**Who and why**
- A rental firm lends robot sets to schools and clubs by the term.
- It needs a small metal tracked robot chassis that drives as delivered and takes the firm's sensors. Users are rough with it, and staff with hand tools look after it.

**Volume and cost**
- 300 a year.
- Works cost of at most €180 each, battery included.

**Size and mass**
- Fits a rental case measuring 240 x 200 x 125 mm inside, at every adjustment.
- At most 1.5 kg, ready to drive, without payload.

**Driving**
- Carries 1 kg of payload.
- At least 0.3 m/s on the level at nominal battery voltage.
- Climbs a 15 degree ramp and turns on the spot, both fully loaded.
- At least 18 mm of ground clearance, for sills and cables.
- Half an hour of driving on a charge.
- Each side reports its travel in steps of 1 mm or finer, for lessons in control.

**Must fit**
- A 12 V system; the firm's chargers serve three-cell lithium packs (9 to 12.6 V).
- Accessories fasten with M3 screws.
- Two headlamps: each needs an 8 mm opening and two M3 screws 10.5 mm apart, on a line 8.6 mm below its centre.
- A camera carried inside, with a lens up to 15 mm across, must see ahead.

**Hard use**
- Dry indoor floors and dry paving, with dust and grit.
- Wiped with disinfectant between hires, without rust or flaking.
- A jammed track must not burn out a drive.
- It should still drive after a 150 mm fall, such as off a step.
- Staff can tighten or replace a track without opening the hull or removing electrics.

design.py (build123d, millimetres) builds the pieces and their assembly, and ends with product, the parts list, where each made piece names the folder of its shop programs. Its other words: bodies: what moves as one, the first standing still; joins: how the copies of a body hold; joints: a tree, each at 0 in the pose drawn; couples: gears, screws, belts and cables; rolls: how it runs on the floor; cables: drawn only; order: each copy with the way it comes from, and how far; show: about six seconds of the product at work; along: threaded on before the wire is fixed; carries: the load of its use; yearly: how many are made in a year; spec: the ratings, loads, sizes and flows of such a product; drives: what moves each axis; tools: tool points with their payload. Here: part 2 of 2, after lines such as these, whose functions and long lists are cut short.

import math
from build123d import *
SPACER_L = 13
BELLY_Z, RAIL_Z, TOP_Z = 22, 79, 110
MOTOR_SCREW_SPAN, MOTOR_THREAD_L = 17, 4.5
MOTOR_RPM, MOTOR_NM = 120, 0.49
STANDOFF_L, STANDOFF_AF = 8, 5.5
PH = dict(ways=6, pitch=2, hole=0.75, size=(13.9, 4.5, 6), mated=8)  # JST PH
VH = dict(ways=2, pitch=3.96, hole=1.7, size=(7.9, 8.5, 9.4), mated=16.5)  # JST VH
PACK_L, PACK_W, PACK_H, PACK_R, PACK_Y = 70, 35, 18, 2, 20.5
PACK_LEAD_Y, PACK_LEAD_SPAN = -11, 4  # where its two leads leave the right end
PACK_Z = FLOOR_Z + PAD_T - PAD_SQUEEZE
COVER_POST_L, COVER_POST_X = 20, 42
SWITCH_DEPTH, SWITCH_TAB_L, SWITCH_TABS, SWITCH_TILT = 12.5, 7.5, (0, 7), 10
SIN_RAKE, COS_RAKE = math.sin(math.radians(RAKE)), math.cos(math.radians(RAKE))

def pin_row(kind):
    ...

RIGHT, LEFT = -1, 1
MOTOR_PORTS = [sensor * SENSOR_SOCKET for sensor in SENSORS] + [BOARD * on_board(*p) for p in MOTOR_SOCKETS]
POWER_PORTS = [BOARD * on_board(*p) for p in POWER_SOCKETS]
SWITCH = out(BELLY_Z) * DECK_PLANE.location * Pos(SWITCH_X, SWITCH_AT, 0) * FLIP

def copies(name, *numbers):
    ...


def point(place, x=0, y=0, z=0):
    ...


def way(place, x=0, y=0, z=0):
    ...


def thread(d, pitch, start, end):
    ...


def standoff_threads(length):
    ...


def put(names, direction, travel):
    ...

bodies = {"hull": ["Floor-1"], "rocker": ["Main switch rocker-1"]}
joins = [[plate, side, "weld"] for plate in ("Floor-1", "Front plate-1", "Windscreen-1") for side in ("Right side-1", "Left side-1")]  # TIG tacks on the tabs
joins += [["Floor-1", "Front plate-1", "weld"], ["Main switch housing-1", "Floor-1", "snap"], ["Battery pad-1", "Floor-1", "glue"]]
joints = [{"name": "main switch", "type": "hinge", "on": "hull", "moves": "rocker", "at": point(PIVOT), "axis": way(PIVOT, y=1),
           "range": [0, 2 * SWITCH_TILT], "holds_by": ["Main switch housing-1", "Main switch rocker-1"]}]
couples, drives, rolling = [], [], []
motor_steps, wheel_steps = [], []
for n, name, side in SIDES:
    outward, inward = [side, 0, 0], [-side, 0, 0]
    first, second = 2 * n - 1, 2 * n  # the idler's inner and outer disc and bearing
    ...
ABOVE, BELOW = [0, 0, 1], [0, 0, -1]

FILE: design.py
# The hull is tacked while it is bare. Screws in hubs, wheels and motors go in at 0.7 N m with medium threadlocker, those of the cover at 0.3 N m.
# The post screws take 0.9 N m and no threadlocker, as they are eased to set the tracks. Each drive hub is pushed home before its set screw is tightened.
order = [
    {"put": ["Floor-1"]}, put(["Front plate-1"], [0, -1, 0], 10), put(["Right side-1"], [RIGHT, 0, 0], 10), put(["Left side-1"], [LEFT, 0, 0], 10),
    put(["Windscreen-1"], [0, -COS_RAKE, SIN_RAKE], 10),
    *motor_steps,
    put(copies("Board standoff", 1, 2, 3, 4), ABOVE, 20), put(copies("Board screw", 1, 2, 3, 4), BELOW, 10),
    put(copies("Cover standoff", 1, 2), ABOVE, 60), put(copies("Cover screw", 1, 2), BELOW, 10),
    {"group": "drive board", "steps": [{"put": ["Drive board-1"]}, put(copies("Motor socket", 3, 4) + copies("Power socket", 1, 2), ABOVE, 10)]},
    put(["@drive board"], ABOVE, 85), put(copies("Board screw", 5, 6, 7, 8), ABOVE, 10),
    put(["Main switch housing-1", "Main switch rocker-1"], ABOVE, 45),  # its leads and their plug go through the cut-out first
    put(["Motor plug-1"], [LEFT, 0, 0], 10), put(["Motor plug-2"], [RIGHT, 0, 0], 10), put(copies("Motor plug", 3, 4), ABOVE, 10),
    *wheel_steps,
    put(["Battery pad-1"], ABOVE, 60), put(["Battery-1"], ABOVE, 60), put(["Battery cover-1"], ABOVE, 60), put(copies("Cover screw", 3, 4), ABOVE, 10),
    put(copies("Power plug", 1, 2), ABOVE, 12),
]


def ribbon(start, end, route):
    """Six grey wires side by side from one motor plug to another; route gives place, heading and the way across."""
    return [{"d": 1, "finish": "grey pvc", "through": [
        ["hull", point(start, x, 0, PH["mated"]), way(start, z=1)],
        *[["hull", list(Vector(at) + Vector(across).normalized() * 0.55 * x), heading] for at, heading, across in route],
        ["hull", point(end, x, 0, PH["mated"]), way(end, z=-1)]]} for x, _ in pin_row(PH)]


def power_lead(colour, port, pin, start, heading, *route):
    return {"d": 1.8, "finish": f"{colour} silicone", "through": [
        ["hull", start, heading], *[["hull", at, along] for at, along in route],
        ["hull", point(port, pin_row(VH)[pin][0], 0, VH["mated"]), BELOW]]}


# Supply rails
#   11.1 V (9 to 12.6), 1.7 A with both motors at their limit: battery, red and black 0.75 mm2 leads, power plug 1, 5 A fuse, power plug 2,
#     two red leads to the main switch and back, both H-bridges. The switch faces up in the open bed, cuts both drives and is the stop.
#   5 V, 40 mA: linear regulator on the drive board, 0.3 W; feeds the controller and both sensor boards, and no motor.
# Motors and sensors
#   Right motor, 1.8 A stalled: H-bridge U1 (3.6 A peak, limited to 0.85 A), motor plug 3, ribbon wires 1 and 6, motor plug 1, PTC fuse, its terminals.
#   Left motor: H-bridge U2, motor plug 4, ribbon wires 1 and 6, motor plug 2, PTC fuse, its terminals.
#   Each pair of Hall sensors: 5 V and ground on wires 5 and 2, channels A and B on wires 3 and 4 to inputs of the controller.
#   There is no brake; the H-bridges short the motors to stop.
# A jammed track
#   The controller shuts a bridge off once its encoder has stood still for 0.5 s under power.
#   Should that fail, or an overload last, the PTC fuse on the motor's end (it holds 0.5 A, 1.7 W) opens as the can warms.
SWITCH_ENDS = [point(SWITCH, x, 0, -SWITCH_DEPTH - SWITCH_TAB_L) for x in SWITCH_TABS]
PACK_ENDS = [[-PACK_L / 2, PACK_Y + PACK_LEAD_Y + side * PACK_LEAD_SPAN / 2, PACK_Z + PACK_H / 2] for side in (-1, 1)]
FORWARD = [0, -1, 0]
cables = [
    *ribbon(MOTOR_PORTS[0], MOTOR_PORTS[2], [((22, 43, 48), [0, -0.8, 1], (0.5, -0.7, -0.5)), ((4, 20, 52), [-1, -0.5, 0], (0.4, -0.8, -0.5)),
                                             ((-24, -2, 51), [-0.5, -1, 0], (0.4, -0.2, -0.9))]),
    *ribbon(MOTOR_PORTS[1], MOTOR_PORTS[3], [((-21, -48, 48), ABOVE, (-1, -1, 0)), ((5, -50, 59.5), [1, 0, 0], (0, -1, 0.2)),
                                             ((26, -33, 55), [0.4, 1, -0.3], (1, -0.6, 0))]),
    power_lead("black", POWER_PORTS[0], 1, PACK_ENDS[0], [-1, 0, 0], ([-44, 7, 44], ABOVE), ([-21, -4, 59], [1, -0.3, 0])),
    power_lead("red", POWER_PORTS[0], 0, PACK_ENDS[1], [-1, 0, 0], ([-44, 11, 44], ABOVE), ([-17, -1, 60], [1, -0.5, 0])),
    power_lead("red", POWER_PORTS[1], 1, SWITCH_ENDS[0], BELOW, ([26, 69, 25], FORWARD), ([30, 53, 40], [0, -0.4, 1]), ([30, 35, 53], FORWARD),
               ([13, 4, 59], [-0.4, -1, 0])),
    power_lead("red", POWER_PORTS[1], 0, SWITCH_ENDS[1], BELOW, ([33, 69, 25], FORWARD), ([34, 53, 40], [0, -0.4, 1]), ([34, 35, 53], FORWARD),
               ([17, 3, 59], [-0.4, -1, 0])),
]

STAINLESS = {"material": "stainless steel 304", "finish": "polished stainless steel"}
GEARMOTOR = {"bought": "gear motor 25 mm with spur gearbox 45:1, 12 V, 120 rpm, 0.49 N m, 1.8 A stalled, rear shaft", "material": "steel"}
BEARING = {"bought": "flanged ball bearing F685ZZ, 5 x 11 x 5", "material": "steel", "finish": "steel"}
ROCKER = {"bought": "snap-in rocker switch KCD1, 1-pole, 6 A, with soldered and sleeved leads", "material": "pa66", "finish": "black plastic"}
NYLON = {"material": "pa66", "finish": "white plastic"}
BRASS = {"material": "brass", "finish": "brass"}

product = {
    "name": "Steel tracked robot chassis",
    "yearly": 300,
    "pieces": {
        "Floor": {"folder": "floor", **STAINLESS},
        "Right side": {"folder": "right_side", **STAINLESS},
        "Left side": {"folder": "left_side", **STAINLESS},
        "Front plate": {"folder": "front_plate", **STAINLESS},
        "Windscreen": {"folder": "windscreen", **STAINLESS},
        "Idler disc": {"folder": "idler_disc", **STAINLESS},
        "Inner drive disc": {"folder": "inner_drive_disc", **STAINLESS},
        "Outer drive disc": {"folder": "outer_drive_disc", **STAINLESS},
        "Drive hub": {"folder": "drive_hub", "material": "stainless steel 303", "finish": "stainless steel"},
        "Idler post": {"folder": "idler_post", "material": "stainless steel 303", "finish": "stainless steel"},
        "Idler hub": {"folder": "idler_hub", "material": "aluminium 6061-T6", "finish": "aluminium"},
        "Post nut": {"folder": "post_nut", "material": "brass C360", "finish": "brass"},
        "Battery cover": {"folder": "battery_cover", "material": "PETG", "finish": "black plastic"},
        "Hub cone": {"folder": "hub_cone", "material": "aluminium 6061-T6", "finish": "#1446c8 anodised aluminium"},
        "Sensor board": {"folder": "sensor_board", "material": "FR4", "finish": "green plastic"},
        "Drive board": {"folder": "drive_board", "material": "FR4", "finish": "green plastic"},
        "Track": {"bought": "model tank track, chain of 65 moulded links on steel pins, 25 wide, pitch 7.2 pulled taut, flared tooth windows", "material": "PA6", "finish": "black plastic", "grams": 42},
        "Gearmotor case": {**GEARMOTOR, "finish": "zinc steel", "grams": 68, "threads": [
            thread(3, 0.5, [x * MOTOR_SCREW_SPAN / 2, 0, 0], [x * MOTOR_SCREW_SPAN / 2, 0, -MOTOR_THREAD_L]) for x in (-1, 1)]},
        "Gearmotor output": {**GEARMOTOR, "finish": "steel", "grams": 4},
        "Gearmotor rotor": {**GEARMOTOR, "finish": "copper", "grams": 16},
        "Encoder magnet": {"bought": "push-on encoder magnet 15 x 2 x 2.5, plastic-bonded ferrite, 22 poles", "material": "ferrite", "finish": "black plastic", "grams": 1.6},
        "Encoder cap": {"bought": "push-on encoder dust cap for a 25 mm gear motor", "material": "PP", "finish": "black plastic", "grams": 1},
        "Bearing inner ring": {**BEARING, "grams": 0.6},
        "Bearing outer ring": {**BEARING, "grams": 1.6},
        "Disc spacer": {"bought": "hexagon standoff M3 x 13, female-female, 4.5 across flats, brass", **BRASS, "grams": 1.5, "threads": standoff_threads(SPACER_L)},
        "Board standoff": {"bought": "hexagon standoff M3 x 8, female-female, 5.5 across flats, brass", **BRASS, "grams": 1.41, "threads": standoff_threads(STANDOFF_L)},
        "Cover standoff": {"bought": "hexagon standoff M3 x 20, female-female, 5.5 across flats, brass", **BRASS, "grams": 3.5, "threads": standoff_threads(COVER_POST_L)},
        "Spacer screw": {"bought": "ISO4762 M3x6", "finish": "stainless steel"},
        "Centre screw": {"bought": "ISO4762 M3x8", "finish": "stainless steel"},
        "Post screw": {"bought": "ISO4762 M3x40", "finish": "stainless steel"},
        "Motor screw": {"bought": "ISO7380 M3x5", "finish": "stainless steel"},
        "Board screw": {"bought": "ISO7380 M3x5", "finish": "stainless steel"},
        "Cover screw": {"bought": "ISO7380 M3x6", "finish": "stainless steel"},
        "Set screw": {"bought": "ISO4026 M3x4", "finish": "blackened steel"},
        "Motor socket": {"bought": "JST PH header B6B-PH-K, 6 ways, 2 A", **NYLON, "grams": 0.4},
        "Motor plug": {"bought": "JST PH plug PHR-6, 6 ways, 2 A", **NYLON, "grams": 0.3},
        "Power socket": {"bought": "JST VH header B2P-VH, 2 ways, 10 A", **NYLON, "grams": 0.7},
        "Power plug": {"bought": "JST VH plug VHR-2N, 2 ways, 10 A", **NYLON, "grams": 0.8},
        "Battery": {"bought": "lithium polymer battery pack 3S, 11.1 V, 1000 mAh, 10 A, with protection board and thermistor", "material": "lithium polymer",
                    "finish": "dark grey plastic", "grams": 85},
        "Battery pad": {"bought": "self-adhesive soft PU foam pad 70 x 35 x 3", "material": "PU foam", "finish": "black foam", "grams": 0.5},
        "Main switch housing": {**ROCKER, "grams": 2.8},
        "Main switch rocker": {**ROCKER, "grams": 0.9},
    },
    "bodies": bodies,
    "joins": joins,
    "joints": joints,
    "couples": couples,
    "drives": drives,
    "rolls": {"along": [0, -1, 0], "wheels": rolling},
    "tools": [{"on": "Floor-1", "at": [0, PACK_Y, RAIL_Z], "payload_kg": 1}],
    "carries": [{"on": ["Floor-1"], "newtons": 10}],
    "cables": cables,
    "order": order,
    "show": [{"move": {"main switch": 2 * SWITCH_TILT}, "seconds": 0.5},
             {"move": {"roll": 450}, "seconds": 2.5},
             {"move": {"roll": 0}, "seconds": 2.5},
             {"move": {"main switch": 0}, "seconds": 0.5}],
    "spec": {"size": [177, 206, 110], "grams": 1200 + 120, "volts": 12,
             "loads": [{"joint": drive["joint"], "newton_metres": MOTOR_NM} for drive in drives]},
}
